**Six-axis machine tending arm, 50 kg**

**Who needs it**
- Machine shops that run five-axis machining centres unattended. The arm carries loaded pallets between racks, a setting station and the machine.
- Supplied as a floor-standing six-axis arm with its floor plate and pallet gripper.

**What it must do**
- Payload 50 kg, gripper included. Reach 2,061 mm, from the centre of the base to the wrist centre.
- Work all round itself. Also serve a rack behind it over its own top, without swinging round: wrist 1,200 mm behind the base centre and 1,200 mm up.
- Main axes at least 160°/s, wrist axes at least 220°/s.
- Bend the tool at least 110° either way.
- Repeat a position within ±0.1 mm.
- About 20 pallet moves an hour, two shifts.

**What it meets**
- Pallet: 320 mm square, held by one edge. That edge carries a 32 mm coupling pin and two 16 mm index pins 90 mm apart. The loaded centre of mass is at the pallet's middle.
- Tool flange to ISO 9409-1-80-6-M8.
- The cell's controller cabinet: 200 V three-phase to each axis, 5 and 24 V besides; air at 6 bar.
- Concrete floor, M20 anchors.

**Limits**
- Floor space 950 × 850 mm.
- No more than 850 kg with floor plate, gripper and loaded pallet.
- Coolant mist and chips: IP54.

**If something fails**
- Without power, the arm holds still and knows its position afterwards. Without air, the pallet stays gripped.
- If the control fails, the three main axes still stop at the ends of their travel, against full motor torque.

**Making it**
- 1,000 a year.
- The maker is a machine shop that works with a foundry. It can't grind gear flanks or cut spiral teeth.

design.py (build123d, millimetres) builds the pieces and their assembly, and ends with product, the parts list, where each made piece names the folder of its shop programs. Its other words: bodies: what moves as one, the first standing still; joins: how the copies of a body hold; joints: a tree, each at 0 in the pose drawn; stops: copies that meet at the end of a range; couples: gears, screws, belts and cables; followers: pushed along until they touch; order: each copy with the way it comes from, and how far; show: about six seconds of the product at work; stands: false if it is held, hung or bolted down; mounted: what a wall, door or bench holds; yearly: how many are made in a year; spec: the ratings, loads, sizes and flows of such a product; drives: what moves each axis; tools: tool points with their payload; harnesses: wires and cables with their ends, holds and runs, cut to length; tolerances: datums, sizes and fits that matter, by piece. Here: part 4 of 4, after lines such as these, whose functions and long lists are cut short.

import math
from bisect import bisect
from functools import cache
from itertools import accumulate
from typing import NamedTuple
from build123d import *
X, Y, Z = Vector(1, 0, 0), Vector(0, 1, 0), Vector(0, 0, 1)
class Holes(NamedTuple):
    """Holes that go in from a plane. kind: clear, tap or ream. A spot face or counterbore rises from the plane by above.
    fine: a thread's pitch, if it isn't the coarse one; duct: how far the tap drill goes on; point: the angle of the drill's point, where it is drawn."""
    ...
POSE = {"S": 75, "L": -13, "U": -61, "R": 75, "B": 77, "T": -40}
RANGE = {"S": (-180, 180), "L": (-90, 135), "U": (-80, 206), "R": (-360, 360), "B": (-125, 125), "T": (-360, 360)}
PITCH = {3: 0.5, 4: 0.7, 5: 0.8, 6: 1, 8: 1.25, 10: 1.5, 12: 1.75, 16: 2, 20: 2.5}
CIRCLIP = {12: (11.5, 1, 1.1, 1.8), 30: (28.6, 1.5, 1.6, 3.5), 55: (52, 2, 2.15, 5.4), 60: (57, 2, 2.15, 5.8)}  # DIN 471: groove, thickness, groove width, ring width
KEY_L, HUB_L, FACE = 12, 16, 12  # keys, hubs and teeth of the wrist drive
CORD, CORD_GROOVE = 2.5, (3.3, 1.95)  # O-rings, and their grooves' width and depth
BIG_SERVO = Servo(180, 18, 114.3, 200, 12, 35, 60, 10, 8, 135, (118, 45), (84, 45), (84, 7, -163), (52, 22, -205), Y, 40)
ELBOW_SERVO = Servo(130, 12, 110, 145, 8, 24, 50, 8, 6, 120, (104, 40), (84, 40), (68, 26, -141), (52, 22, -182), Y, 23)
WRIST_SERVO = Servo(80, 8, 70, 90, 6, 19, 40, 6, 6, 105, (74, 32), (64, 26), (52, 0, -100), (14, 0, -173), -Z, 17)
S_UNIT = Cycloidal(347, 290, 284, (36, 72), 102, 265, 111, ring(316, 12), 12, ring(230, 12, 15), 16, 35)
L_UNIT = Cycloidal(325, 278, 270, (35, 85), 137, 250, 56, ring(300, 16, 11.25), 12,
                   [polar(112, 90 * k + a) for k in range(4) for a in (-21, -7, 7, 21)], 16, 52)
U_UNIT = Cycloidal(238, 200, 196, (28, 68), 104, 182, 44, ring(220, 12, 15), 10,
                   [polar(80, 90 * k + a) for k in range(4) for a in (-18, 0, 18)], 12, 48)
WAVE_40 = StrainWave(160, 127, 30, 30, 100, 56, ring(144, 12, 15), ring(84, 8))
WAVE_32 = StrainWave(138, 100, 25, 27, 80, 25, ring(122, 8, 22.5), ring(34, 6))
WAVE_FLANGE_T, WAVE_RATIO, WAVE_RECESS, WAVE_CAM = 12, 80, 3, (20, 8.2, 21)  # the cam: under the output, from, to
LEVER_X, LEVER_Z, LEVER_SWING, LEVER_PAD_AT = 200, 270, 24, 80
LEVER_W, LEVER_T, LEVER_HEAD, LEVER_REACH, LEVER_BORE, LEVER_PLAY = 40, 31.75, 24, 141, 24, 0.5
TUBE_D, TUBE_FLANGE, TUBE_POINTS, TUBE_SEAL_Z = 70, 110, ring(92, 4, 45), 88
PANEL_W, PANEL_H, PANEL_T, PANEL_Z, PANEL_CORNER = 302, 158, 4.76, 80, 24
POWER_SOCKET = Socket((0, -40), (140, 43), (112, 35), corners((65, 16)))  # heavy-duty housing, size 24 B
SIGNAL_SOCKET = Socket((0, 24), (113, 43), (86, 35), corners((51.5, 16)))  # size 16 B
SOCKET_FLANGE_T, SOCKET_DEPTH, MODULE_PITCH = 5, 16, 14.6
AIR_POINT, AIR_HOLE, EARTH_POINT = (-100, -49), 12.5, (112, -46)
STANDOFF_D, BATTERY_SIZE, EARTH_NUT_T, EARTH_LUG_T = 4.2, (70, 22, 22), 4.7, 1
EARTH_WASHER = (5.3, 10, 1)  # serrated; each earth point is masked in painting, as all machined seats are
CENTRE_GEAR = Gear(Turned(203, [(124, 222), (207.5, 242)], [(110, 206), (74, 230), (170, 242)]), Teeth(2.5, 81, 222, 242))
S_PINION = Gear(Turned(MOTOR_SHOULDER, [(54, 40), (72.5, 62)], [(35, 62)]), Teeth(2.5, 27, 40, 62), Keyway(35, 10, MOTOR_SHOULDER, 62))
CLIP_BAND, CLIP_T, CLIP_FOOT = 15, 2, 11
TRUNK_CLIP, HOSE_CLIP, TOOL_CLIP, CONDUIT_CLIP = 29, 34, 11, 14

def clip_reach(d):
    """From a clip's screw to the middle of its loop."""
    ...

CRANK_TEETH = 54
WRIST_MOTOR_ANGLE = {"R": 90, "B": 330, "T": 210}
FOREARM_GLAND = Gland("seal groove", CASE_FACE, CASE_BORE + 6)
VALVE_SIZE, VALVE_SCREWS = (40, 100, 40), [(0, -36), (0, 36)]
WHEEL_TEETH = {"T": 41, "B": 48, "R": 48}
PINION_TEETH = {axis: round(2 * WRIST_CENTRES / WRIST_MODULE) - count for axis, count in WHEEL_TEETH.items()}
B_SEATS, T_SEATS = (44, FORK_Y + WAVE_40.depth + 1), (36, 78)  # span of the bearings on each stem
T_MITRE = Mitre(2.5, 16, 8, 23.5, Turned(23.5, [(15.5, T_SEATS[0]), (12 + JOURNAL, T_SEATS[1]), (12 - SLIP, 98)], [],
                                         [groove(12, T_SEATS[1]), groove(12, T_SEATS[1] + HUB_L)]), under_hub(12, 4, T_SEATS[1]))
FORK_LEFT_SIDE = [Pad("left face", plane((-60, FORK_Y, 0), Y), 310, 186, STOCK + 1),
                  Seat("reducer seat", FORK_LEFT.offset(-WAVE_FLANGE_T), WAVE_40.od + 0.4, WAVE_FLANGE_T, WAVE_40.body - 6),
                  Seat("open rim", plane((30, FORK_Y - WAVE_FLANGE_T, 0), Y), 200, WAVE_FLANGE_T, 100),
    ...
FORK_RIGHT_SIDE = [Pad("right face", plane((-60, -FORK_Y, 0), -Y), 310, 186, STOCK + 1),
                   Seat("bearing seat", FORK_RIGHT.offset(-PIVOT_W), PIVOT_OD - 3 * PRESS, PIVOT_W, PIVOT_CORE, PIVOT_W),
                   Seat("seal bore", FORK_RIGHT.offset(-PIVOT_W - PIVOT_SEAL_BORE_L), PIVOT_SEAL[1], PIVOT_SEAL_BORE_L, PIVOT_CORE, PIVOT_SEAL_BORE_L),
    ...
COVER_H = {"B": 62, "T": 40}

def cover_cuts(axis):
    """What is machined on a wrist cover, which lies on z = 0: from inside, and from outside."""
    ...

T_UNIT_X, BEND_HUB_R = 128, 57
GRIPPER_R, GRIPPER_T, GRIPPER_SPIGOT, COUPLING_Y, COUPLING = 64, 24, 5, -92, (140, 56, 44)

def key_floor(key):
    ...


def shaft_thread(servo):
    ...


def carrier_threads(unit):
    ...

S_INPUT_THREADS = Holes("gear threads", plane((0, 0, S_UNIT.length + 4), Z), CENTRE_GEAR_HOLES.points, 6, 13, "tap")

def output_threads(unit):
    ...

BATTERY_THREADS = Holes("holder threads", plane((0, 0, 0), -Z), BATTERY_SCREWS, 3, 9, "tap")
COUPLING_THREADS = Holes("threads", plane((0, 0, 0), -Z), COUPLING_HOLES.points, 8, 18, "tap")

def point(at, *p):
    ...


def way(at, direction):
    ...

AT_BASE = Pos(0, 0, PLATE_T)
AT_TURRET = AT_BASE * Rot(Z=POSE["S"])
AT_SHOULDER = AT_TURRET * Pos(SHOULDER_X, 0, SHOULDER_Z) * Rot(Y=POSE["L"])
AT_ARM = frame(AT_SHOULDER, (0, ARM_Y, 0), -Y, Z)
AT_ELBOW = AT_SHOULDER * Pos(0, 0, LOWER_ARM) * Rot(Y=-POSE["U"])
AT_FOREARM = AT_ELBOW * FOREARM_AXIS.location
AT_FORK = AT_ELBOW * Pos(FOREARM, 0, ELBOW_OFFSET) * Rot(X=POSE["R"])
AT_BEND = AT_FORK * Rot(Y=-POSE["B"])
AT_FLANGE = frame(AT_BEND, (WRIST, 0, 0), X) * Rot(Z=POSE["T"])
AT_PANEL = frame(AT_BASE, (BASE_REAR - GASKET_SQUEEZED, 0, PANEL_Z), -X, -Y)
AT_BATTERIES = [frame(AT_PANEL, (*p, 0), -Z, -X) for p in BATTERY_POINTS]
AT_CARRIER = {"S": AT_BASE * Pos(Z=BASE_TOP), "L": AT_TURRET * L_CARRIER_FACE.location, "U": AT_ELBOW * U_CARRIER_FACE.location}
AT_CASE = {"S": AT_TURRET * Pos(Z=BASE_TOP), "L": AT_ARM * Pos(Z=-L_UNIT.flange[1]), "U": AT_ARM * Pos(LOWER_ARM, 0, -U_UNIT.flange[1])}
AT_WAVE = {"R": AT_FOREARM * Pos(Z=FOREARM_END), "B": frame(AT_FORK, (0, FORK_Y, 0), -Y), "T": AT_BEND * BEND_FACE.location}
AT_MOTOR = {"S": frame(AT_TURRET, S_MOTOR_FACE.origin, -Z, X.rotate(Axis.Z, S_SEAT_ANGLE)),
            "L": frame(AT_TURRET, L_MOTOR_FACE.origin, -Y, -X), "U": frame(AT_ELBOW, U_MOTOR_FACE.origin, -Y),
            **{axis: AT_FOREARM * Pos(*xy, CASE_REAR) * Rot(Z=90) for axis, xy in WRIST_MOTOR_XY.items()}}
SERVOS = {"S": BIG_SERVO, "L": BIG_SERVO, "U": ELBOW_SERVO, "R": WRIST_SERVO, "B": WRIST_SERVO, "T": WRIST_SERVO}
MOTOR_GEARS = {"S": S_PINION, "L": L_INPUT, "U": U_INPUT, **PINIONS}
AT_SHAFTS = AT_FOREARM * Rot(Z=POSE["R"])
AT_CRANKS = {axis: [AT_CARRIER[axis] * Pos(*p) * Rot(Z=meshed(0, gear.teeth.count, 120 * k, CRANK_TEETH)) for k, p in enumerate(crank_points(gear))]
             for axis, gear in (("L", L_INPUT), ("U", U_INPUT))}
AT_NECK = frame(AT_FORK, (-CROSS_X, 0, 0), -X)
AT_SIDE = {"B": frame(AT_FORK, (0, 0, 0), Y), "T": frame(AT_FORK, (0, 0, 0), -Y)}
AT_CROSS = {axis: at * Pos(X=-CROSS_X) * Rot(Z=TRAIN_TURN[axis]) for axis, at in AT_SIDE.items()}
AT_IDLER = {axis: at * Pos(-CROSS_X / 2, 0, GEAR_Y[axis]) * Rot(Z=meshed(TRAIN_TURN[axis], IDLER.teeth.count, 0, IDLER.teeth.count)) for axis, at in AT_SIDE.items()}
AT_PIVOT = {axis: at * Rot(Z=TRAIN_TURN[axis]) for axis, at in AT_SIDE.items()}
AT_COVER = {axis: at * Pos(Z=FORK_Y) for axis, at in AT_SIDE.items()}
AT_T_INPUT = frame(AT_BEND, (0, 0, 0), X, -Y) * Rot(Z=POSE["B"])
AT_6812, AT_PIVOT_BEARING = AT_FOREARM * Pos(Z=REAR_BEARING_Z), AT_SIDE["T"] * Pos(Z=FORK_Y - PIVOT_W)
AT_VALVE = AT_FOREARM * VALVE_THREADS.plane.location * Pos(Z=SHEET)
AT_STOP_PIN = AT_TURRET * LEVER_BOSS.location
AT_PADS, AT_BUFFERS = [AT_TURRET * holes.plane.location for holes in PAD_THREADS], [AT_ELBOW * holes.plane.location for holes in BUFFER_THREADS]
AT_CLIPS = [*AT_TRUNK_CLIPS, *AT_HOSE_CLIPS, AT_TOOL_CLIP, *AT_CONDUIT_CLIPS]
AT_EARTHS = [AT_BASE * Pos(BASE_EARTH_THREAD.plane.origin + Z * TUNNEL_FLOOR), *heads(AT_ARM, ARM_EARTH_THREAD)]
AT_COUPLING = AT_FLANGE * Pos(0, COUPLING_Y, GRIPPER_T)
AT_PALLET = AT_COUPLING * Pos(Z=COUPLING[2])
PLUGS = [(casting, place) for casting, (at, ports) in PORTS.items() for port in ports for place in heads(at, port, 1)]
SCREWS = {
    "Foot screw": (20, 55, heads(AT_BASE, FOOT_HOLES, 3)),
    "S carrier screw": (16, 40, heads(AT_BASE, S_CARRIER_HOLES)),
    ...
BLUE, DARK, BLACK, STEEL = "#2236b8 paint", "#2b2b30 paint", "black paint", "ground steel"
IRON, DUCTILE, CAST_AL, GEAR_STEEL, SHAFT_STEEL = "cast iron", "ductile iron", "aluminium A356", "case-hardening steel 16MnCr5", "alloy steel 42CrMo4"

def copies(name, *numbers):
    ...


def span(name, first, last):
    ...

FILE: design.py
def threads(*cuts):
    return [{"male": False, "d": cut.d, "pitch": PITCH[cut.d], "from": point(cut.plane.location, *p, 0), "to": point(cut.plane.location, *p, -cut.depth)}
            for cut in cuts if isinstance(cut, Holes) and cut.kind == "tap" for p in cut.points]


def made(material, finish, *names):
    return {name: {"folder": name.lower().replace(" ", "_"), "material": material, "finish": finish} for name in names}


def bought(name, grams, finish=STEEL, material="steel", tapped=None, stud=None, **more):
    if stud:
        more["threads"] = [{"male": True, "d": stud[0], "pitch": stud[1], "from": [0, 0, 0], "to": [0, 0, -stud[2]]}]
    return {"bought": name, "material": material, "finish": finish, "grams": grams, **({"threads": threads(tapped)} if tapped else {}), **more}


def servo_pieces(name, servo, rating, grams):
    sold = f"AC servomotor 200 V {rating}, with oil seal, 24 V holding brake and absolute encoder"
    return {f"{name} stator": bought(sold, grams[0], BLACK), f"{name} rotor": bought(sold, grams[1], tapped=shaft_thread(servo)),
            f"{name} brake": bought(sold, grams[2], BLACK), f"{name} encoder": bought(sold, grams[3], BLACK, "aluminium"),
            f"{name} bearing": bought(sold, grams[4]), f"{name} seal": o_ring(round(servo.pilot) + 3)}


def o_ring(bore):
    return {"bought": f"ORING {bore}x{CORD}", "material": "rubber NBR"}


def cycloidal_pieces(axis, unit, rating, grams):
    sold = f"cycloidal reducer, {rating}, {unit.ratio} to 1, on angular contact bearings"
    third = {"S reducer input": bought(sold, grams[2], tapped=S_INPUT_THREADS)} if axis == "S" else {f"{axis} reducer crank": bought(sold, grams[2])}
    return {f"{axis} reducer case": bought(sold, grams[0], BLUE), f"{axis} reducer carrier": bought(sold, grams[1], tapped=carrier_threads(unit)), **third,
            f"{axis} case seal": o_ring(unit.pilot + 3), f"{axis} carrier seal": o_ring(unit.carrier - 80)}


def wave_pieces(name, unit, rating, grams):
    sold = f"strain wave reducer, sealed high-torque unit {rating}, {WAVE_RATIO} to 1, on a crossed roller bearing"
    return {f"{name} housing": bought(sold, grams[0], BLUE), f"{name} output": bought(sold, grams[1], tapped=output_threads(unit)),
            **{f"{name} {part}": bought(sold, weight) for part, weight in zip(("input", "bearing", "seal"), grams[2:])}}


def bearing_pieces(name, sold, grams):
    return {f"{name} {side} ring": bought(sold, weight, material="bearing steel") for side, weight in zip(("inner", "outer"), grams)}


PIECES = {
    **made("mild steel S235", "#8c9ba3 paint", "Floor plate"),
    **made(IRON, BLUE, "Base"),
    **made(DUCTILE, BLUE, "Turret", "Lower arm"),
    **made(CAST_AL, BLUE, "Elbow housing", "Forearm", "Wrist fork", "Bend housing", "B cover", "T cover"),
    **made("aluminium 6061-T6", BLUE, "Wrist hub"),
    **made("aluminium 6061-T6", DARK, "Gripper plate"),
    **made("mild steel S235", BLUE, "Connector plate"),
    **made("steel DC01", BLUE, "Arm cover"),
    **made("steel DC01", DARK, "Cable guard", "Hose channel"),
    **made("steel DC01", "#c4cade paint", "Hose hood", "Valve roof"),
    **made("mild steel S235", DARK, "Hose rail"),
    **made(GEAR_STEEL, STEEL, "Centre gear", "S pinion", "L input gear", "U input gear", "R pinion", "B pinion", "T pinion",
           "Sleeve gear", "B gear", "T gear", "T shaft gear", "Idler gear", "B bevel gear", "T bevel gear"),
    **made(SHAFT_STEEL, STEEL, "Outer shaft", "Middle shaft", "Inner shaft", "Tool flange"),
    **made("steel C45", STEEL, "Cable tube", "B cartridge", "T cartridge", "Trunnion", "Idler pin", "S pinion washer", "Pinion washer"),
    **made("steel C45", "blackened steel", "Rail post"),
    **made(SHAFT_STEEL, "blackened steel", "Stop pin"),
    **made("FR4", "green plastic", "Battery board"),
    **made("mild steel S235", BLUE, "Stop lever"),
    **made("mild steel S235", "blackened steel", "Segment washer"),
    **made("steel DC01", STEEL, "B shim", "T shim"),
    **made("steel C45", STEEL, "Idler spacer"),
    **made("rubber NBR", "black rubber", "Plate gasket"),
    **servo_pieces("Main motor", BIG_SERVO, "4.4 kW, 28.4 N m, 5000 rpm at most", (14500, 5000, 3000, 500, 90)),
    **servo_pieces("Elbow motor", ELBOW_SERVO, "2.5 kW, 12 N m, 5000 rpm at most", (6800, 2200, 1700, 400, 70)),
    **servo_pieces("Wrist motor", WRIST_SERVO, "1 kW, 3.18 N m, 6000 rpm at most", (2400, 800, 600, 200, 60)),
    **cycloidal_pieces("S", S_UNIT, "hollow, 1960 N m", (22000, 27000, 3500)),
    **cycloidal_pieces("L", L_UNIT, "4900 N m", (21000, 32000, 1000)),
    **cycloidal_pieces("U", U_UNIT, "1600 N m", (8500, 11500, 700)),
    **wave_pieces("Wrist reducer", WAVE_40, "40, hollow, 268 N m", (3200, 1400, 550, 190)),
    **wave_pieces("T reducer", WAVE_32, "32, 153 N m", (1900, 900, 330, 140, 12)),
    **bearing_pieces("6801", "thin section bearing 12 x 21 x 5, radial, sealed, C3, 1.9 kN", (2.4, 3.6)),
    **bearing_pieces("6901", "thin section bearing 12 x 24 x 6, radial, sealed, C3, 2.9 kN", (4, 7)),
    **bearing_pieces("6201", "deep groove ball bearing 12 x 32 x 10, C3, 6.8 kN", (12, 25)),
    **bearing_pieces("6806", "thin section bearing 30 x 42 x 7, radial, sealed, C3, 2.9 kN", (10, 16)),
    **bearing_pieces("6812", "thin section bearing 60 x 78 x 10, radial, sealed, C3, 11.4 kN", (42, 64)),
    **bearing_pieces("Pivot", "thin section bearing 100 x 116 x 8, four-point, sealed, 9.4 kN", (55, 80)),
    **{name: {"bought": f"ISO4762 M{d}x{length}", "finish": "blackened steel"} for name, (d, length, _) in SCREWS.items()},
    **{f"Circlip {d}": bought(f"shaft circlip DIN 471 {d} x {CIRCLIP[d][1]}", grams, "blackened spring steel", "spring steel", flexible=True)
       for d, grams in ((12, 0.5), (30, 3.3), (55, 11), (60, 13))},
    **{f"Snap ring {d}": bought(f"bore circlip without lugs, snap ring SB {d}", grams, "blackened spring steel", "spring steel", flexible=True)
       for d, grams in ((24, 0.9), (42, 3.3), (78, 6.3))},
    "Cable tube seal": o_ring(TUBE_D - 4), "Forearm seal": o_ring(FOREARM_GLAND.bore),
    "R flange seal": o_ring(WAVE_40.body + 3), "T flange seal": o_ring(WAVE_32.body + 3),
    **{f"Key {w}": bought(f"parallel key DIN6885 A {w} x {w} x {KEY_L}, steel C45", grams) for w, grams in ((4, 1.4), (5, 2.1))},
    **{name: bought(f"cushioned loop clamp for a bundle of {d} mm", d, "zinc steel")
       for name, d in (("Trunk clip", TRUNK_CLIP), ("Hose clip", HOSE_CLIP), ("Tool hose clip", TOOL_CLIP), ("Conduit clip", CONDUIT_CLIP))},
    "Anchor": bought("floor anchor bolt M20 with washer", 180, "zinc steel"),
    "Base diamond pin": bought("diamond locating pin 12 with collar, hardened and ground: shank p6 x 24, head f7 x 20 with lands of 2.5", 32),
    **{name: bought("diamond locating pin 8 with collar, hardened and ground: shank p6 x 10, head f7 x 8 with lands of 2", 6) for name in ("Drive dowel", "Tool dowel")},
    "Base dowel": {"bought": "ISO2338 12x50"}, "Cover dowel": {"bought": "ISO2338 6x20"},
    **{f"{name} washer": {"bought": f"ISO7089 M{d}", "finish": "blackened steel"} for name, d in (("Foot", 20), ("Forearm", 10), ("Fork", 8))},
    "Earth washer": bought("serrated lock washer DIN 6798 A 5.3", 0.3, "zinc steel", "spring steel"),
    "Standoff": {"bought": "STANDOFF M3x10"}, "Earth nut": {"bought": "ISO4032 M5"}, "Air union nut": {"bought": "ISO4035 M12x1"},
    "Air union": bought("push-in bulkhead union for 6 mm hose, M12x1", 20, "nickel", "brass", stud=(12, 1, 18)),
    "Power socket": bought("heavy-duty panel socket with gasket, size 24 B, six crimp modules: 3 x 3 and 1 x 4 poles 40 A, 2 x 12 poles 10 A 250 V", 420, "grey paint", "aluminium"),
    "Panel socket": bought("heavy-duty panel socket with gasket and screen clamp, size 16 B, crimp insert 72 poles 10 A", 280, "grey paint", "aluminium"),
    "Tube boot": bought("cable boot, cap for a 65 mm tube with a lip for a bundle of 26 to 29 mm, nbr", 20, "black rubber", "rubber", flexible=True),
    "Tube bush": bought("bell mouth bush for a 60 mm bore", 26, "black plastic", "PA6"),
    "Shaft seal": bought("rotary shaft seal 60 x 80 x 8, type A, fkm", 39, "black rubber", "rubber"),
    "Pivot seal": bought("rotary shaft seal 100 x 110 x 4, slim section, nbr", 12, "black rubber", "rubber"),
    "Battery pack": bought("lithium battery pack 3.6 V 2.6 Ah, primary, in its holder, with leads", 35, "black plastic", "ABS", BATTERY_THREADS),
    "Lip seal": bought("rotary shaft seal 70 x 90 x 10, type A, nbr", 55, "black rubber", "rubber"),
    "Stop buffer": bought("polyurethane buffer 95 Shore A, 40 x 15, with stud M8", 48, "black rubber", "rubber", stud=(8, PITCH[8], 20)),
    "Stop pad": bought("stop pad 70 x 40 x 16, polyurethane 95 Shore A on a steel back", 120, "black rubber"),
    "Grease plug": bought("taper screw plug DIN906 M10x1, steel, hexagon socket 5", 3.9, "zinc steel", stud=(10, 1, 8)),
    "Gripper valve": bought("valve terminal: one 5/2 solenoid valve 24 V 1 W and three sensor inputs", 320, "dark grey plastic", "aluminium"),
    "Pallet coupling": bought("pallet coupling, spring locked, tightened and released by air at 6 bar, with three 24 V sensors", 1600, DARK, "aluminium", COUPLING_THREADS),
    "Pallet": bought("machining pallet 320 x 320 with coupling pin and two index pins", 11000, "aluminium", "aluminium", prop=True),
    "Tower fixture": bought("tower fixture with five chucks", 16000, "aluminium", "aluminium", prop=True),
}

# ---------------------------------------------------------------- bodies and joints

MOTOR = {"S": ("Main motor", 1), "L": ("Main motor", 2), "U": ("Elbow motor", 1), "R": ("Wrist motor", 1), "B": ("Wrist motor", 2), "T": ("Wrist motor", 3)}
ON_SHAFT = {"S": ["S pinion-1", "S pinion washer-1", "S pinion screw-1"], **{axis: [f"{axis} input gear-1", f"{axis} input screw-1"] for axis in "LU"},
            **{axis: [f"{axis} pinion-1", f"Pinion washer-{k}", f"{axis} pinion screw-1"] for k, axis in enumerate("RBT", 1)}}


def motor(axis, *parts):
    name, number = MOTOR[axis]
    return [f"{name} {part}-{number}" for part in parts]


def motor_screws(axis):
    name, number = MOTOR[axis]
    return span(f"{name} screw", 4 * number - 3, 4 * number)


def motor_fixed(axes):
    return [copy for axis in axes for copy in motor(axis, "stator", "brake", "encoder", "seal", *["bearing"] * (axis not in "BT")) + motor_screws(axis)]


def plugs(*castings):
    return [f"Grease plug-{k}" for k, (casting, _) in enumerate(PLUGS, 1) if casting in castings]


def reducer_side(axis, side):
    return [f"{axis} reducer {side}-1", f"{axis} {side} seal-1", *copies(f"{axis} {side} screw")]


# bearing: the copy in its bore, and the copy round it
BEARING_SEATS = {("6812", 1): ("Outer shaft-1", "Forearm-1"), ("Pivot", 1): ("Trunnion-1", "Wrist fork-1"),
                 ("6806", 5): ("Middle shaft-1", "Outer shaft-1"), ("6901", 8): ("Inner shaft-1", "Middle shaft-1"),
                 **{(name, 1): ("T bevel gear-1", "B bevel gear-1") for name in ("6901", "6801")},
                 **{("6201", k): (f"Idler pin-{k}", f"Idler gear-{k}") for k in (1, 2)},
                 **{("6806", 2 * k - n): (f"B bevel gear-{k}", seat) for k, seat in enumerate(("Wrist hub-1", "B cartridge-1"), 1) for n in (1, 0)},
                 **{("6901", 2 * k - n): (f"T bevel gear-{k}", seat) for k, seat in enumerate(("T cartridge-1", "Trunnion-1", "T cartridge-2"), 2) for n in (2, 1)}}
RING_SEATS = {f"{name} {side} ring-{number}": seat for (name, number), seats in BEARING_SEATS.items() for side, seat in zip(("inner", "outer"), seats)}
PRESSED_RINGS = [*[f"{name} {'outer' if name in ('6201', 'Pivot') else 'inner'} ring-{number}" for name, number in BEARING_SEATS],
                 "6812 outer ring-1", *copies("6806 outer ring", 1, 2)]
BODIES = {
    "base": ["Floor plate-1", "Base-1"],
    "turret": ["Turret-1", *reducer_side("S", "case"), *reducer_side("L", "carrier"), *motor_fixed("SL"), "Lip seal-1",
               "Stop pin-1", *span("Stop pad", 1, 4), *copies("Stop pad screw"),
               *copies("Rail post", 1, 2), "Hose rail-1", *copies("Rail screw"), "Cable guard-1", *copies("Sheet screw", 1, 2), *plugs("turret"),
               "Trunk clip-2", *span("Hose clip", 1, 3), *span("Clip screw", 2, 5)],
    "stop lever": ["Stop lever-1"],
    "lower arm": ["Lower arm-1", *reducer_side("L", "case"), *reducer_side("U", "case"), "Earth washer-2", "Frame earth screw-2", *copies("Arm cover", 1, 2),
                  *copies("Arm cover screw"), "Hose channel-1", *copies("Sheet screw", 3, 4), *plugs("lower arm"), *copies("Hose clip", 4, 5), *copies("Clip screw", 6, 7)],
    "forearm": ["Elbow housing-1", "Forearm-1", *reducer_side("U", "carrier"), *motor_fixed("URBT"), *copies("Forearm screw"), "Hose hood-1", *copies("Sheet screw", 5, 6),
                *plugs("elbow"), "Valve roof-1", "Gripper valve-1", *copies("Valve screw"), "Wrist reducer housing-1", *copies("R reducer screw"),
                "Forearm seal-1", "R flange seal-1", "Shaft seal-1", "Snap ring 78-1", *span("Segment washer", 1, 4), *span("Forearm washer", 1, 9), *copies("Stop buffer", 1, 2),
                "Hose clip-6", "Tool hose clip-1", *copies("Conduit clip", 1, 2), *span("Clip screw", 8, 11)],
    "wrist fork": ["Wrist fork-1", "Wrist hub-1", "Wrist reducer output-1", "Wrist reducer housing-2", "B cartridge-1", "T cartridge-1", "B cover-1", "T cover-1",
                   *copies("Idler pin", 1, 2), *copies("Idler spacer", 1, 2), *plugs("fork", "B cover", "T cover"), *span("Cartridge screw", 1, 8),
                   "B shim-1", "T shim-1", "Pivot seal-1", *span("Cover dowel", 1, 4), *span("Fork washer", 1, 8),
                   *[copy for name in ("Hub", "Fork", "B reducer", "B rim", "B tail", "T cover", "Idler") for copy in copies(f"{name} screw")]],
    "bend housing": ["Bend housing-1", "Trunnion-1", "Wrist reducer output-2", "T reducer housing-1", "T cartridge-2", *span("Cartridge screw", 9, 12),
                     *copies("Trunnion screw"), *copies("T reducer screw"), "T flange seal-1", "T shim-2", *plugs("bend")],
    "flange": ["Tool flange-1", "T reducer output-1", *copies("Flange screw"), "Tool dowel-1", "Gripper plate-1", *copies("Gripper screw"), "Pallet coupling-1",
               *copies("Drive dowel", 1, 2), *copies("Coupling screw"), "Conduit clip-3", "Clip screw-12", "Pallet-1", "Tower fixture-1"],
    **{f"{axis} rotor": motor(axis, "rotor") + ON_SHAFT[axis] for axis in MOTOR},
    "centre gear": ["Centre gear-1", "S reducer input-1", *copies("Centre gear screw")],
    **{f"{axis} crank {k}": [f"{axis} reducer crank-{k}"] for axis in "LU" for k in (1, 2, 3)},
    "R shaft": ["Outer shaft-1", "Wrist reducer input-1", "Wrist reducer bearing-1", "Sleeve gear-1", "Key 5-1", "Circlip 55-1", "Circlip 60-1", "Snap ring 42-1"],
    "B shaft": ["Middle shaft-1", "B gear-1", "Key 5-2", "Circlip 30-1", "B bevel gear-1", "Key 5-3", "Circlip 30-3", "Snap ring 24-1"],
    "T shaft": ["Inner shaft-1", "T shaft gear-1", "Key 4-1", "Circlip 12-1", "T bevel gear-1", "Key 4-2", "Circlip 12-4"],
    "B cross shaft": ["B bevel gear-2", "Key 5-4", "B gear-2", "Circlip 30-2"],
    "B idler": ["Idler gear-1"],
    "B input": ["Wrist reducer input-2", "Wrist reducer bearing-2", "Sleeve gear-2", "Circlip 55-2"],
    "T cross shaft": ["T bevel gear-2", "Key 4-3", "T gear-1", "Circlip 12-2"],
    "T idler": ["Idler gear-2"],
    "T pivot shaft": ["T bevel gear-3", "Key 4-4", "T gear-2", "Circlip 12-3"],
    "T input": ["T bevel gear-4", "Key 4-5", "Circlip 12-5", "T reducer input-1", "T reducer bearing-1"],
    **{f"{axis} rotor's share of R": motor(axis, "bearing") for axis in "BT"},
    "T input's share of B": ["T reducer seal-1"],
}
BODIES = {body: members + [name for name, seat in RING_SEATS.items() if seat in members] for body, members in BODIES.items()}


def hinge(moves, on, at, axis=Z, name=None):
    limits = {"range": [limit - POSE[name] for limit in RANGE[name]]} if name else {}
    return {"name": name or moves, "type": "hinge", "on": on, "moves": moves, "at": point(at, 0, 0, 0), "axis": way(at, axis), **limits}


def geared(follows, drive, ratio, follower, driver, unit=False):
    return {"follows": follows, "drive": drive, "ratio": ratio, "between": [follower, driver], **({"unit": True} if unit else {})}


# The controller ends the ranges, and axes 1 to 3 meet their hard stops just beyond
JOINTS = [
    hinge("turret", "base", AT_CARRIER["S"] * Pos(Z=S_UNIT.length / 2), name="S"), hinge("lower arm", "turret", AT_SHOULDER, Y, "L"),
    hinge("forearm", "lower arm", AT_ELBOW, -Y, "U"), hinge("wrist fork", "forearm", AT_WAVE["R"], name="R"),
    hinge("bend housing", "wrist fork", AT_FORK, -Y, "B"), hinge("flange", "bend housing", AT_WAVE["T"], name="T"),
    *[hinge(f"{axis} rotor's share of R", "forearm", AT_MOTOR[axis]) for axis in "BT"],
    *[hinge(f"{axis} rotor", "turret" if axis in "SL" else "forearm" if axis in "UR" else f"{axis} rotor's share of R", at) for axis, at in AT_MOTOR.items()],
    {**hinge("stop lever", "turret", AT_STOP_PIN * Pos(Z=LEVER_T / 2)), "range": [-LEVER_SWING, LEVER_SWING], "holds_by": "load"},
    hinge("centre gear", "turret", AT_CASE["S"] * Pos(Z=S_UNIT.length / 2)),
    *[hinge(f"{axis} crank {k}", on, at * Pos(Z=50)) for axis, on in (("L", "turret"), ("U", "forearm")) for k, at in enumerate(AT_CRANKS[axis], 1)],
    hinge("R shaft", "forearm", AT_6812), *[hinge(f"{axis} shaft", "wrist fork", AT_NECK * Pos(Z=B_SEATS[0])) for axis in "BT"],
    *[hinge(f"{axis} cross shaft", "wrist fork", at * Pos(Z=B_SEATS[0])) for axis, at in AT_CROSS.items()],
    *[hinge(f"{axis} idler", "wrist fork", at) for axis, at in AT_IDLER.items()],
    hinge("B input", "wrist fork", AT_PIVOT["B"] * Pos(Z=B_SEATS[1])), hinge("T pivot shaft", "wrist fork", AT_PIVOT["T"] * Pos(Z=T_SEATS[0])),
    hinge("T input's share of B", "bend housing", AT_T_INPUT * Pos(Z=T_UNIT_X)), hinge("T input", "T input's share of B", AT_T_INPUT * Pos(Z=T_UNIT_X)),
]
STOPS = [{"joint": "stop lever", "at": side * LEVER_SWING, "between": ["Stop lever-1", f"Stop pad-{k}"]} for k, side in enumerate((1, -1), 1)]
FOLLOWERS = [{"joint": "stop lever", "between": ["Stop lever-1", "Base-1"], "pushed": True}]
WHEELS = {"R": "Sleeve gear-1", "B": "B gear-1", "T": "T shaft gear-1"}
STAGE = {axis: WHEEL_TEETH[axis] / PINION_TEETH[axis] for axis in WHEELS}
COUPLES = [
    geared("centre gear", "S", S_UNIT.ratio, "S reducer input-1", "S reducer carrier-1", True),
    geared("S rotor", "centre gear", CENTRE_GEAR.teeth.count / S_PINION.teeth.count, "S pinion-1", "Centre gear-1"),
    *[geared(f"{axis} crank {k}", axis, -unit.ratio, f"{axis} reducer crank-{k}", f"{axis} reducer case-1", True) for axis, unit in (("L", L_UNIT), ("U", U_UNIT)) for k in (1, 2, 3)],
    *[geared(f"{axis} rotor", f"{axis} crank 1", -CRANK_TEETH / MOTOR_GEARS[axis].teeth.count, f"{axis} input gear-1", f"{axis} reducer crank-1") for axis in "LU"],
    geared("R shaft", "R", -WAVE_RATIO, "Wrist reducer bearing-1", "Wrist reducer output-1", True),
    geared("B input", "B", WAVE_RATIO, "Wrist reducer bearing-2", "Wrist reducer output-2", True),
    geared("B idler", "B input", -1, "Idler gear-1", "Sleeve gear-2"), geared("B cross shaft", "B idler", -1, "B gear-2", "Idler gear-1"),
    geared("B shaft", "B cross shaft", -1, "B bevel gear-1", "B bevel gear-2"),
    geared("T input", "T", -WAVE_RATIO, "T reducer bearing-1", "T reducer output-1", True),
    geared("T pivot shaft", "T input", -1, "T bevel gear-3", "T bevel gear-4"),
    geared("T idler", "T pivot shaft", -1, "Idler gear-2", "T gear-2"), geared("T cross shaft", "T idler", -1, "T gear-1", "Idler gear-2"),
    geared("T shaft", "T cross shaft", -1, "T bevel gear-1", "T bevel gear-2"),
    geared("R rotor", "R shaft", -STAGE["R"], "R pinion-1", WHEELS["R"]),
    *[geared(f"{axis} rotor", f"{axis} shaft", STAGE[axis], f"{axis} pinion-1", WHEELS[axis]) for axis in "BT"],
    *[geared(f"{axis} rotor's share of R", "R", -STAGE[axis], f"{axis} pinion-1", WHEELS[axis]) for axis in "BT"],
    geared("T input's share of B", "B", 1, "T bevel gear-4", "T bevel gear-3"),
]
# rated and peak N m, degrees a second; overall ratios 105, 156, 144, 120, 120 and 84
RATINGS = {"S": (1960, 4900, 180), "L": (3760, 9400, 178), "U": (1460, 3670, 178), "R": (216, 640, 250), "B": (216, 640, 250), "T": (147, 390, 360)}
DRIVES = [{"joint": axis, "by": motor(axis, "stator", "rotor"), "rated": rated, "peak": peak, "speed": speed, "brake": True,
           **({"with": "R"} if axis in "BT" else {})} for axis, (rated, peak, speed) in RATINGS.items()]  # T's motor turns with B as well
JOINS = [*[[name, RING_SEATS[name], "press"] for name in PRESSED_RINGS], ["Lip seal-1", "Turret-1", "press"], ["Shaft seal-1", "Forearm-1", "press"],
         ["Pivot seal-1", "Wrist fork-1", "press"],
         ["Stop pin-1", "Turret-1", "press"], ["Tube boot-1", "Cable tube-1", "press"], ["Tube bush-1", "Cable tube-1", "press"], ["Tool dowel-1", "Gripper plate-1", "press"],
         *[[dowel, "Wrist fork-1", "press"] for dowel in span("Cover dowel", 1, 4)], *[[dowel, "Tool flange-1", "press"] for dowel in copies("Drive dowel", 1, 2)],
         *[[dowel, "Floor plate-1", "press"] for dowel in ("Base dowel-1", "Base diamond pin-1")], *[[standoff, "Connector plate-1", "press"] for standoff in span("Standoff", 1, 8)],
         ["Pallet-1", "Pallet coupling-1", "rests"],  # the coupling's spring and balls, which lock the pallet's pin, are not drawn
         ["Tower fixture-1", "Pallet-1", "rests"]]  # the user screws the fixture to the pallet

# ---------------------------------------------------------------- tolerances

DOWEL_ZONE = 0.025  # the diameter within which a dowel hole's axis lies, where two round dowels go in at once


def true_position(*cuts):
    return {"features": [{"at": point(cut.plane.location, *p, -cut.depth / 2), "d": cut.d, "size": "H7", "position": DOWEL_ZONE}
                         for cut in cuts if isinstance(cut, Holes) and cut.kind == "ream" for p in cut.points]}


TOLERANCES = {"Wrist fork": true_position(*FORK_LEFT_SIDE, *FORK_RIGHT_SIDE), **{f"{axis} cover": true_position(*cover_cuts(axis)[0]) for axis in COVER_H}}

# ---------------------------------------------------------------- order of assembly


def put(at, direction, travel, *steps):
    """Steps that all come from one direction; each is a copy, a group, or a list of copies."""
    return [{"put": step if isinstance(step, list) else [step], "from": way(at, direction), "travel": travel} for step in steps]


def put_under(at, lift, aside, *steps):
    """Steps that come in from the side under an overhang, and then go down by lift."""
    return [{"put": step, "path": [way(at, Z * lift), way(at, aside)]} for step in steps]


def group(name, first, *steps):
    return [{"group": name, "steps": [{"put": first if isinstance(first, list) else [first]}, *[step for some in steps for step in some]]}]


def bearing(name, number):
    return [f"{name} inner ring-{number}", f"{name} outer ring-{number}"]


def fit_motor(axis):
    at = AT_MOTOR[axis]
    return group(f"{axis} motor", motor(axis, "stator", "rotor", "bearing", "brake", "encoder"), put(at, Z, 140, *motor(axis, "seal"), *ON_SHAFT[axis])) \
        + put(at, -Z, 180 if axis in "LU" else 95, f"@{axis} motor", motor_screws(axis))


def fit_cycloidal(axis):
    unit = [f"{axis} reducer case-1", f"{axis} reducer carrier-1", *span(f"{axis} reducer crank", 1, 3)]
    return group(f"{axis} reducer", unit, put(AT_ARM, Z, 60, f"{axis} case seal-1"), put(AT_ARM, -Z, 10, f"{axis} carrier seal-1")) \
        + put(AT_ARM, -Z, 90, f"@{axis} reducer", copies(f"{axis} case screw"))


def cartridge(name, at, bevel, size, number, housing, key, *retainers):
    """A bevel gear on its two bearings in their housing, with its key."""
    return group(name, bevel, put(at, Z, 100, bearing(size, number), housing, bearing(size, number + 1), *retainers), put(at, X, 8, key))


def fit_plugs(casting):
    return [step for k, (name, at) in enumerate(PLUGS, 1) if name == casting for step in put(at, Z, 12, f"Grease plug-{k}")]


def fit_cover(axis, k, *cover_screws):
    at = AT_COVER[axis]
    return group(f"{axis} idler", f"Idler gear-{k}", put(at, -Z, 30, bearing("6201", k), f"Idler pin-{k}"),
                 put(at, Z, 80, f"Idler spacer-{k}", f"{axis} cover-1", f"Idler screw-{k}"), fit_plugs(f"{axis} cover")) \
        + put(at, Z, 80, copies("Cover dowel", 2 * k - 1, 2 * k), f"@{axis} idler", [copy for name in cover_screws for copy in copies(name)])


def fit_shaft(shaft, rings, retainers, key, gear, circlip):
    return put(AT_SHAFTS, -Z, 600, shaft) + put(AT_SHAFTS, -Z, 60, rings, *retainers) + put(AT_SHAFTS, X, 8, key) + put(AT_SHAFTS, -Z, 30, gear, circlip)


def wave_unit(name, number):
    return [f"{name} {part}-{number}" for part in ("housing", "output", "input", "bearing", "seal") if f"{name} {part}" in PIECES]


CLIPS = list(zip(copies("Trunk clip", 1, 2) + span("Hose clip", 1, 6) + ["Tool hose clip-1"] + span("Conduit clip", 1, 3), AT_CLIPS))


def fit_clips(*numbers):
    return [step for k in numbers for step in put(CLIPS[k - 1][1], Z, 20, CLIPS[k - 1][0], f"Clip screw-{k}")]


ORDER = [
    {"put": ["Floor plate-1"]}, *put(AT_BASE, Z, 60, span("Anchor", 1, 8), ["Base dowel-1", "Base diamond pin-1"]),
    *group("pedestal", "Turret-1", put(AT_BASE, -Z, 100, "Lip seal-1"),
           *[put_under(at, 25, Y * aside, [f"Stop pad-{k}"], copies("Stop pad screw", 2 * k - 1, 2 * k))
             for k, (at, aside) in enumerate(zip(AT_PADS, (60, -60, 60, 60)), 1)],
           group("S reducer", ["S reducer case-1", "S reducer carrier-1", "S reducer input-1"],
                 put(AT_BASE, Z, 60, "S case seal-1", "Centre gear-1", copies("Centre gear screw")), put(AT_BASE, -Z, 10, "S carrier seal-1")),
           put(AT_BASE, -Z, 100, "@S reducer", copies("S case screw"), "Base-1", copies("S carrier screw")),
           group("cable tube", "Cable tube-1", put(AT_BASE, Z, 190, "Cable tube seal-1")), put(AT_BASE, -Z, 280, "@cable tube", copies("Cable tube screw"), "Tube bush-1"),
           fit_clips(1, 2), put(AT_BASE, Z, 20, "Tube boot-1", "Earth washer-1", "Frame earth screw-1")),
    *put(AT_BASE, Z, 60, "@pedestal"),
    *[step for side, numbers in ((Y, (1, 3, 5, 7)), (-Y, (2, 4, 6, 8)))
      for step in put_under(AT_BASE, 60, side * 300, copies("Foot washer", *numbers), copies("Foot screw", *numbers))], *fit_motor("S"),
    *fit_plugs("base"), *fit_plugs("turret"), *put(AT_BASE, Z, 20, "Cable guard-1", copies("Sheet screw", 1, 2), copies("Rail post", 1, 2), "Hose rail-1"),
    *put(AT_BASE, Z, 90, copies("Rail screw")), *fit_clips(3, 4, 5),
    *put(AT_STOP_PIN, Z, 80, "Stop lever-1", "Stop pin-1"),
    *group("lower arm", "Lower arm-1", fit_cycloidal("L"), fit_cycloidal("U"), put(AT_ARM, -Z, 20, copies("Arm cover", 1, 2), copies("Arm cover screw")),
           fit_plugs("lower arm"), put(AT_ARM, Z, 60, "Hose channel-1", copies("Sheet screw", 3, 4), "Earth washer-2", "Frame earth screw-2"), fit_clips(6, 7)),
    *put(AT_ARM, Z, 60, "@lower arm"), *put(AT_ARM, -Z, 200, copies("L carrier screw")), *fit_motor("L"),
    *put(AT_ARM, -Z, 60, "Elbow housing-1", span("Segment washer", 1, 4), copies("U carrier screw")), *fit_plugs("elbow"), *fit_motor("U"),
    *[step for k, at in enumerate(AT_BUFFERS, 1) for step in put(at, Z, 25, f"Stop buffer-{k}")],
    *group("forearm", "Forearm-1", put(AT_FOREARM, Z, 80, "R flange seal-1", wave_unit("Wrist reducer", 1), copies("R reducer screw")),
           fit_shaft("Outer shaft-1", bearing("6812", 1), ["Snap ring 78-1", "Circlip 60-1", "Shaft seal-1"], "Key 5-1", "Sleeve gear-1", "Circlip 55-1"),
           group("wrist hub", "B bevel gear-1", put(AT_NECK, Z, 100, bearing("6806", 1), "Wrist hub-1", bearing("6806", 2), "Circlip 30-3"), put(AT_NECK, X, 8, "Key 5-3"),
                 group("T neck bevel", "T bevel gear-1", put(AT_NECK, Z, 70, bearing("6901", 1))), put(AT_NECK, -Z, 90, "@T neck bevel"),
                 put(AT_NECK, Z, 60, bearing("6801", 1), "Circlip 12-4"), put_under(AT_NECK * key_floor(T_MITRE.keyway).location, 3, X * 50, ["Key 4-2"])),
           put(AT_NECK, -Z, 70, "@wrist hub", copies("Hub screw")),
           fit_shaft("Middle shaft-1", bearing("6806", 5), ["Snap ring 42-1"], "Key 5-2", "B gear-1", "Circlip 30-1"),
           fit_shaft("Inner shaft-1", bearing("6901", 8), ["Snap ring 24-1"], "Key 4-1", "T shaft gear-1", "Circlip 12-1")),
    *put(AT_FOREARM, Z, 100, "Forearm seal-1", "@forearm"),
    *[step for k, lobe in enumerate(WRIST_MOTOR_ANGLE.values())
      for step in put_under(AT_FOREARM, 45, X.rotate(Axis.Z, lobe + 60) * 120, *[span(f"Forearm {part}", 3 * k + 1, 3 * k + 3) for part in ("washer", "screw")])],
    *put(AT_FOREARM, Z, 60, "Wrist fork-1"), *put(AT_FOREARM, Z, 32, span("Fork washer", 1, 8), copies("Fork screw")), *fit_plugs("fork"),
    *group("bend housing", "Bend housing-1", cartridge("T input", AT_T_INPUT, "T bevel gear-4", "6901", 6, "T cartridge-2", "Key 4-5", "Circlip 12-5"),
           group("tool flange", "Tool flange-1", put(AT_FLANGE, -Z, 30, copies("Drive dowel", 1, 2))),
           put(AT_BEND, X, 130, "T shim-2", "@T input", span("Cartridge screw", 9, 12), "T flange seal-1", wave_unit("T reducer", 1), copies("T reducer screw"),
               "@tool flange", copies("Flange screw")), fit_plugs("bend")),
    *put(AT_SIDE["T"], Z, 20, "Pivot seal-1", bearing("Pivot", 1)), *put(AT_BEND, X, 160, "@bend housing"),
    *put(AT_SIDE["B"], Z, 40, wave_unit("Wrist reducer", 2), copies("B reducer screw")),
    *cartridge("trunnion", AT_PIVOT["T"], "T bevel gear-3", "6901", 4, "Trunnion-1", "Key 4-4"), *put(AT_SIDE["T"], Z, 130, "@trunnion", copies("Trunnion screw")),
    *cartridge("T cross shaft", AT_CROSS["T"], "T bevel gear-2", "6901", 2, "T cartridge-1", "Key 4-3"),
    *put(AT_SIDE["T"], Z, 70, "T shim-1", "@T cross shaft", span("Cartridge screw", 5, 8), copies("T gear", 1, 2), copies("Circlip 12", 2, 3)), *fit_cover("T", 2, "T cover screw"),
    *cartridge("B cross shaft", AT_CROSS["B"], "B bevel gear-2", "6806", 3, "B cartridge-1", "Key 5-4"),
    *put(AT_SIDE["B"], Z, 70, "B shim-1", "@B cross shaft", span("Cartridge screw", 1, 4), "B gear-2", "Circlip 30-2", "Sleeve gear-2", "Circlip 55-2"),
    *fit_cover("B", 1, "B rim screw", "B tail screw"),
    *fit_motor("B"), *fit_motor("T"), *fit_motor("R"), *fit_clips(8, 9, 10, 11), *put(AT_ELBOW, -X, 80, "Hose hood-1", copies("Sheet screw", 5, 6)),
    *put(AT_VALVE, Z, 60, "Valve roof-1", "Gripper valve-1", copies("Valve screw")),
    *group("gripper", "Gripper plate-1", put(AT_FLANGE, Z, 20, "Pallet coupling-1"), put(AT_FLANGE, -Z, 50, copies("Coupling screw"), "Tool dowel-1")),
    *put(AT_FLANGE, Z, 40, "@gripper", copies("Gripper screw")), *fit_clips(12),
    *group("connector plate", "Connector plate-1",
           put(AT_PANEL, Z, 30, span("Standoff", 1, 8), ["Power socket-1", "Panel socket-1"], copies("Socket screw"), "Air union-1", "Earth screw-1"),
           put(AT_PANEL, -Z, 30, "Air union nut-1", "Earth washer-3", "Earth nut-1", "Earth nut-2", copies("Battery board", 1, 2), copies("Board screw"), copies("Battery pack", 1, 2)),
           put(AT_PANEL, Z, 20, copies("Battery screw"))),
    *put(AT_PANEL, Z, 45, "Plate gasket-1", "@connector plate", copies("Connector plate screw")),
    *put(AT_PALLET, Z, 40, "Pallet-1"), *put(AT_PALLET, Y, 40, "Tower fixture-1"),
]

# ---------------------------------------------------------------- wiring
# The controller stands in its own cabinet, with the breaker, the fuses, the six servo amplifiers, the brake outputs,
#   and the contactors that its stop buttons open.
# Power socket: 200 V three-phase from each axis's amplifier to its motor, with earth; peaks of 84 A (S, L), 56 A (U) and 17 A (R, B, T)
#   last under a second. 24 V, 1 A from a brake output to each brake, which holds without it.
#   Each motor's wires are twisted together. With all six axes at rated torque the trunk loses 17 W a metre, and stays under 70 C.
# Signal socket: 5 V, 0.2 A and a serial pair to each encoder; 24 V, 0.3 A, one output and three inputs for the gripper's valve and sensors.
#   All these cables are screened; the screens end in the socket's screen clamp and in the shells of the M12 plugs.
# Battery boards: 3.6 V from a lithium pack to three encoders each, through diodes and limiting resistors, and from the signal socket on
#   in the encoders' cables; J2 takes the new pack before the old one comes off.
# Earth: the connector plate, the base and the lower arm have a wire each; turret and elbow are earthed through their motors' masked seats.

# wire, and amps at the axis's rated torque
MOTOR_WIRE = {"S": ("10 mm2 PTFE", 25), "L": ("10 mm2 PTFE", 32.8), "U": ("4 mm2 PTFE", 16), **dict.fromkeys("RBT", ("1.5 mm2 PTFE", 5))}
# The power socket's modules, as columns and rows: S, L, the heavy earths and U at 40 A; the wrist and the brakes at 10 A; an earth terminal at each end
POWER_MODULES = [(1, 1), (1, 3), (1, 3), (1, 3), (1, 4), (2, 6), (2, 6), (1, 1)]
POWER_PINS = {"S": (2, 3, 4, 8), "L": (5, 6, 7, 9), **{axis: range(11 + 4 * k, 15 + 4 * k) for k, axis in enumerate("URBT")}}
FIRST_BRAKE_PIN, EARTH_PINS = 27, [(1, "earth", 10), (10, "base earth", 10), (39, "arm earth", 4)]
POWER_CORES = [("U", "red"), ("V", "white"), ("W", "black"), ("PE", "green-yellow"), ("BRAKE+", "brown"), ("BRAKE-", "blue")]
ENCODER_CORES = [("5V", "red", 0.2), ("0V", "black", 0.2), ("DATA+", "blue", 0.02), ("DATA-", "white", 0.02)]
BACKUP_CORES = [("BAT{}", "orange", 0.001), ("GND", "grey", 0.001)]
# pins 1 to 5 of an A-coded M12 sensor plug, to IEC 60947-5-2
SENSOR_CORES = [("+24V", "brown", 0.3), ("OPEN", "white", 0.02), ("0V", "blue", 0.3), ("LOCKED", "black", 0.02), ("PALLET", "grey", 0.02)]
TOOL_CORES = SENSOR_CORES + [("RELEASE", "pink", 0.05)]
AIR_HOSE = {"kind": "PA12 hose 6x4", "d": 6}


def end(copy, by, at, mouth, out, **more):
    return {"on": copy, "by": by, "at": point(at, *mouth), "out": way(at, out), **more}

def insert(copy, socket, modules, **rating):
    """The back of a panel socket, with its crimp contacts."""
    at = AT_PANEL * Pos(*socket.at, PANEL_T - SOCKET_DEPTH)
    places = [point(at, MODULE_PITCH * (len(modules) / 2 - k - (i + 0.5) / columns), 30 * ((j + 0.5) / rows - 0.5), 0)
              for k, (columns, rows) in enumerate(modules) for i in range(columns) for j in range(rows)]
    return end("Connector plate-1", f"heavy-duty {len(places)}", at, (0, 0, 0), -Z, drawn=copy, keyed="housing size",
               pins={str(k): place for k, place in enumerate(places, 1)}, **rating)


def clipped(name, d):
    at = dict(CLIPS)[name]
    return {"by": name, "at": point(at, clip_reach(d), 0, d / 2 + CLIP_T + 0.2), "along": way(at, Y)}


def breakout(at, place, along):
    return {"at": point(at, *place), "along": way(at, Vector(along).normalized())}


def via(at, *places):
    return [point(at, *place) for place in places]


def covered(cover, *route):
    return {"via": list(route), "cover": cover}


def motor_ends(axis):
    servo, at, wrist = SERVOS[axis], AT_MOTOR[axis], SERVOS[axis] is WRIST_SERVO
    return {f"{axis} power": end(*motor(axis, "stator" if wrist else "brake"), f"M{servo.power_plug} 6", at, servo.power_at, servo.plugs_out, keyed="axis marker"),
            f"{axis} encoder": end(*motor(axis, "encoder"), "M12 8", at, servo.signal_at, servo.plugs_out, keyed="axis marker")}


def motor_wires(k, axis):
    size, amps = MOTOR_WIRE[axis]
    loads = [(size, amps)] * 3 + [(size, 0)] + [("0.5 mm2 PTFE", 1)] * 2
    contacts = [*POWER_PINS[axis], FIRST_BRAKE_PIN + 2 * k, FIRST_BRAKE_PIN + 2 * k + 1]
    power = [["PE" if net == "PE" else f"{axis}_{net}", f"power.{contact}", f"{axis} power.{pin}", f"{load[0]} flex {colour}", load[1]]
             for pin, ((net, colour), load, contact) in enumerate(zip(POWER_CORES, loads, contacts), 1)]
    return power + [[net, f"backup {k // 3 + 1}.{2 * (k % 3) + pin}", f"signals.{6 * k + 4 + pin}", f"AWG26 flex {colour}", amps]
                    for pin, (net, colour, amps) in enumerate(encoder_cores(k, axis)[4:], 1)]


def encoder_cores(k, axis):
    return [(f"{axis}_{net}", *more) for net, *more in ENCODER_CORES] + [(net.format(k % 3 + 1), *more) for net, *more in BACKUP_CORES]


def cable(start, finish, cores, first):
    return {"kind": f"{len(cores)}x0.14 screened robot cable", "from": start, "to": finish,
            "cores": [[net, str(first + pin), str(pin), colour, amps] for pin, (net, colour, amps) in enumerate(cores, 1)]}


VALVE_END, COUPLING_SIDE = VALVE_SIZE[1] / 2, COUPLING[1] / 2
CONDUIT = "grey conduit 26"
ARM_HARNESS = {
    "name": "Arm", "after": "Valve screw-1",  # the clips' screws stay loose until it lies in them
    "ends": {"power": insert("Power socket-1", POWER_SOCKET, POWER_MODULES, amps=40, mm2=10),
             "signals": insert("Panel socket-1", SIGNAL_SOCKET, [(3, 6)] * 4, amps=10, mm2=2.5),
             **{f"backup {k}": {"board": f"Battery board-{k}", "ref": "J3"} for k in (1, 2)},
             "earth": end("Earth screw-1", "ring M5", AT_PANEL, (*EARTH_POINT, -EARTH_WASHER[2] - EARTH_NUT_T), -X, row=way(AT_PANEL, -Z)),
             "base earth": end("Frame earth screw-1", "ring M5", AT_EARTHS[0], (0, 0, EARTH_WASHER[2]), -Y, row=way(AT_EARTHS[0], Z)),
             "arm earth": end("Frame earth screw-2", "ring M5", AT_EARTHS[1], (0, 0, EARTH_WASHER[2]), X, row=way(AT_EARTHS[1], Z)),
             "air": end("Air union-1", "fitting", AT_PANEL, (*AIR_POINT, PANEL_T - 18), -Z),
             **{name: plug for axis in MOTOR for name, plug in motor_ends(axis).items()},
             "valve": end("Gripper valve-1", "M12 8", AT_VALVE, (0, -VALVE_END, 28), -Y), "valve air": end("Gripper valve-1", "fitting", AT_VALVE, (0, -VALVE_END, 12), -Y)},
    "holds": {"tunnel": clipped("Trunk clip-1", TRUNK_CLIP), "cheek": clipped("Trunk clip-2", TRUNK_CLIP),
              **{name: clipped(f"Hose clip-{k}", HOSE_CLIP) for k, name in enumerate(("rail 1", "rail 2", "rail 3", "arm 1", "arm 2", "shelf"), 1)},
              "gear case": clipped("Tool hose clip-1", TOOL_CLIP), "turret branch": breakout(AT_TURRET, (-165, 80.8, 385), -X),
              "elbow branch": breakout(AT_ELBOW, (-84, 52, 137), (-0.2, 1, 0.25)), "wrist branch": breakout(AT_ELBOW, (-62, 96, 215), (0.3, -0.1, 1))},
    "runs": [
        ["earth", 120, "power"], ["power", 140, "base earth"], ["arm 1", 72, "arm earth"],
        covered("sleeve", "power", 185, "tunnel"), ["signals", 200, "tunnel"], ["air", 210, "tunnel"],
        *[covered("sleeve", f"backup {k}", length, "signals") for k, length in ((1, 140), (2, 100))],
        covered("sleeve", "tunnel", 680, *via(AT_BASE, (-120, 0, 32), (-35, 0, 36), (0, 0, 90), (0, 0, 270)), *via(AT_TURRET, (-4, 22, 335), (-50, 74, 382)),
                "cheek", 40, "turret branch"),
        covered("sleeve", "turret branch", 148, *via(AT_TURRET, (-216, 81, 399), (-243, 68, 438)), "S power"),
        covered("sleeve", "turret branch", 180, *via(AT_TURRET, (-205, 80, 415), (-210, 55, 478)), "S encoder"),
        *[covered("sleeve", "turret branch", length, *via(AT_TURRET, (-192, 74, 352), (-150, 72, 320), (-112, 105, 322), (-108, 180, 322), (-40, 215, 335), (x - 10, y, 395)), name)
          for name, length, x, y in (("L power", 498, 61, 205), ("L encoder", 555, 93, 223))],
        covered(CONDUIT, "turret branch", 215, *via(AT_TURRET, (-248, 45, 370)), "rail 1", 155, "rail 2", 210, *via(AT_TURRET, (-110, -210, 355)), "rail 3"),
        covered("grey sleeve", "rail 3", 560, *via(AT_TURRET, (115, -228, 385), (172, -240, 490), (135, -242, 640)), "arm 1"),
        covered(CONDUIT, "arm 1", 321, "arm 2"),
        covered("grey sleeve", "arm 2", 790, *via(AT_SHOULDER, (45, -236, 700), (100, -220, 860), (95, -160, 995), (95, -70, 1005)), "shelf"),
        covered(CONDUIT, "shelf", 41, "elbow branch"),
        covered("sleeve", "elbow branch", 232, *via(AT_ELBOW, (-62, 112, 142), (35, 140, 138)), "U power"),
        covered("sleeve", "elbow branch", 248, *via(AT_ELBOW, (-68, 125, 132), (22, 176, 112)), "U encoder"),
        covered("sleeve", "elbow branch", 106, "wrist branch"),
        *[covered("sleeve", "wrist branch", length, f"{axis} {plug}") for axis, lengths in (("R", (198, 146)), ("B", (131, 83)), ("T", (206, 183)))
          for plug, length in zip(("power", "encoder"), lengths)],
        covered("grey sleeve", "wrist branch", 338, *via(AT_ELBOW, (-15, 100, 262), (150, 100, 268)), "gear case"),
        ["gear case", 215, "valve"], ["gear case", 255, "valve air"]],
    "wires": [*[["PE", f"power.{pin}", f"{name}.1", f"{size} mm2 PTFE flex green-yellow"] for pin, name, size in EARTH_PINS],
              *[wire for k, axis in enumerate(MOTOR) for wire in motor_wires(k, axis)]],
    "cables": [*[cable("signals", f"{axis} encoder", encoder_cores(k, axis), 6 * k) for k, axis in enumerate(MOTOR)],
               cable("signals", "valve", TOOL_CORES, 6 * len(MOTOR)), {**AIR_HOSE, "from": "air", "to": "valve air"}],
}
TOOL_PORTS = {"lock": -5, "release": 5}
TOOL_CONDUIT = "conduit 10"  # corrugated; it keeps the air hoses from kinking where they leave the clips
TOOL_HARNESS = {
    "name": "Tool", "after": "Clip screw-12",
    "ends": {"valve": end("Gripper valve-1", "M12 5", AT_VALVE, (0, VALVE_END, 28), Y), "sensors": end("Pallet coupling-1", "lead", AT_COUPLING, (-2, COUPLING_SIDE, 16), Y),
             **{f"valve {port}": end("Gripper valve-1", "fitting", AT_VALVE, (x, VALVE_END, 12), Y) for port, x in TOOL_PORTS.items()},
             **{port: end("Pallet coupling-1", "fitting", AT_COUPLING, (x - 2, COUPLING_SIDE, 7), Y) for port, x in TOOL_PORTS.items()}},
    "holds": {name: clipped(f"Conduit clip-{k}", CONDUIT_CLIP) for k, name in enumerate(("left", "right", "gripper"), 1)},
    "runs": [covered("sleeve", "valve", 85, "left"), covered("sleeve", "gripper", 70, "sensors"),
             *[run for port in TOOL_PORTS for run in ([f"valve {port}", 122, "left"], ["gripper", 70, port])],
             covered(TOOL_CONDUIT, "left", 620, *via(AT_ELBOW, (745, 98, 180), (735, 92, 110), (670, 25, 30), (595, -55, 65), (590, -85, 170), (645, -83, 226)),
                     "right", 1250, *via(AT_ELBOW, (775, -105, 200), (785, -125, 80), (820, -130, -90), (960, -160, -130), (1050, -250, -10), (1010, -285, 120)), "gripper")],
    "wires": [[net, f"valve.{pin}", f"sensors.{pin}", f"AWG22 flex {colour}", amps] for pin, (net, colour, amps) in enumerate(SENSOR_CORES, 1)],
    "cables": [{"kind": "PU hose 4x2.5", "d": 4, "from": f"valve {port}", "to": port} for port in TOOL_PORTS],
}
HARNESSES = [ARM_HARNESS, TOOL_HARNESS,
             *[{"name": f"Battery {k}", "after": "Battery screw-1", "runs": [["pack", 65, "board"]],
                "ends": {"pack": end(f"Battery pack-{k}", "lead", at, (-15, 0, BATTERY_SIZE[2]), Z), "board": {"board": f"Battery board-{k}", "ref": "J1"}},
                "wires": [["PACK1", "pack.1", "board.1", "AWG26 red", 0.01], ["GND", "pack.2", "board.2", "AWG26 black", 0.01]]} for k, at in enumerate(AT_BATTERIES, 1)]]



def carrying(s, l, u, heading, seconds):
    """A move to these angles of the main axes, with the pallet level and pointing along heading, from the arm's plane."""
    forearm = Rot(Y=l - u).inverse()
    ahead, up = Vector(way(forearm, X.rotate(Axis.Z, heading))), Vector(way(forearm, Z))
    r, b = math.degrees(math.atan2(-ahead.Y, ahead.Z)), math.degrees(math.acos(ahead.X))
    level = Vector(way((Rot(X=r) * Rot(Y=-b)).inverse(), up))
    angles = (s, l, u, r, b, math.degrees(math.atan2(-level.Y, level.Z)))
    return {"move": {axis: round(angle - POSE[axis]) for axis, angle in zip(POSE, angles)}, "seconds": seconds}


SHOW = [carrying(0, 0, -25, -25, 1), carrying(-13, 42, 22, -12, 1), carrying(0, -20, -40, -40, 0.9), carrying(150, -25, -15, -60, 1.4),
        carrying(170, 35, -20, 10, 1.2), {"move": dict.fromkeys(POSE, 0), "seconds": 1.4}]

product = {
    "name": "Six-axis machine tending robot, 50 kg",
    "yearly": 1000,
    "pieces": PIECES,
    "bodies": BODIES,
    "joins": JOINS,
    "tolerances": TOLERANCES,
    "joints": JOINTS,
    "stops": STOPS,
    "followers": FOLLOWERS,
    "couples": COUPLES,
    "drives": DRIVES,
    "tools": [{"on": "Tool flange-1", "at": point(AT_FLANGE, 0, 0, 0), "payload_kg": 50}],
    "harnesses": HARNESSES,
    "order": ORDER,
    "show": SHOW,
    "stands": False,
    "mounted": ["Floor plate-1", *span("Anchor", 1, 8)],
    "spec": {"grams": 570000 + 150000 + 4000 + 27000,
             "volts": 200, "ip": 54, "mates": [["Tool flange-1", "PCD 80"]]},
}
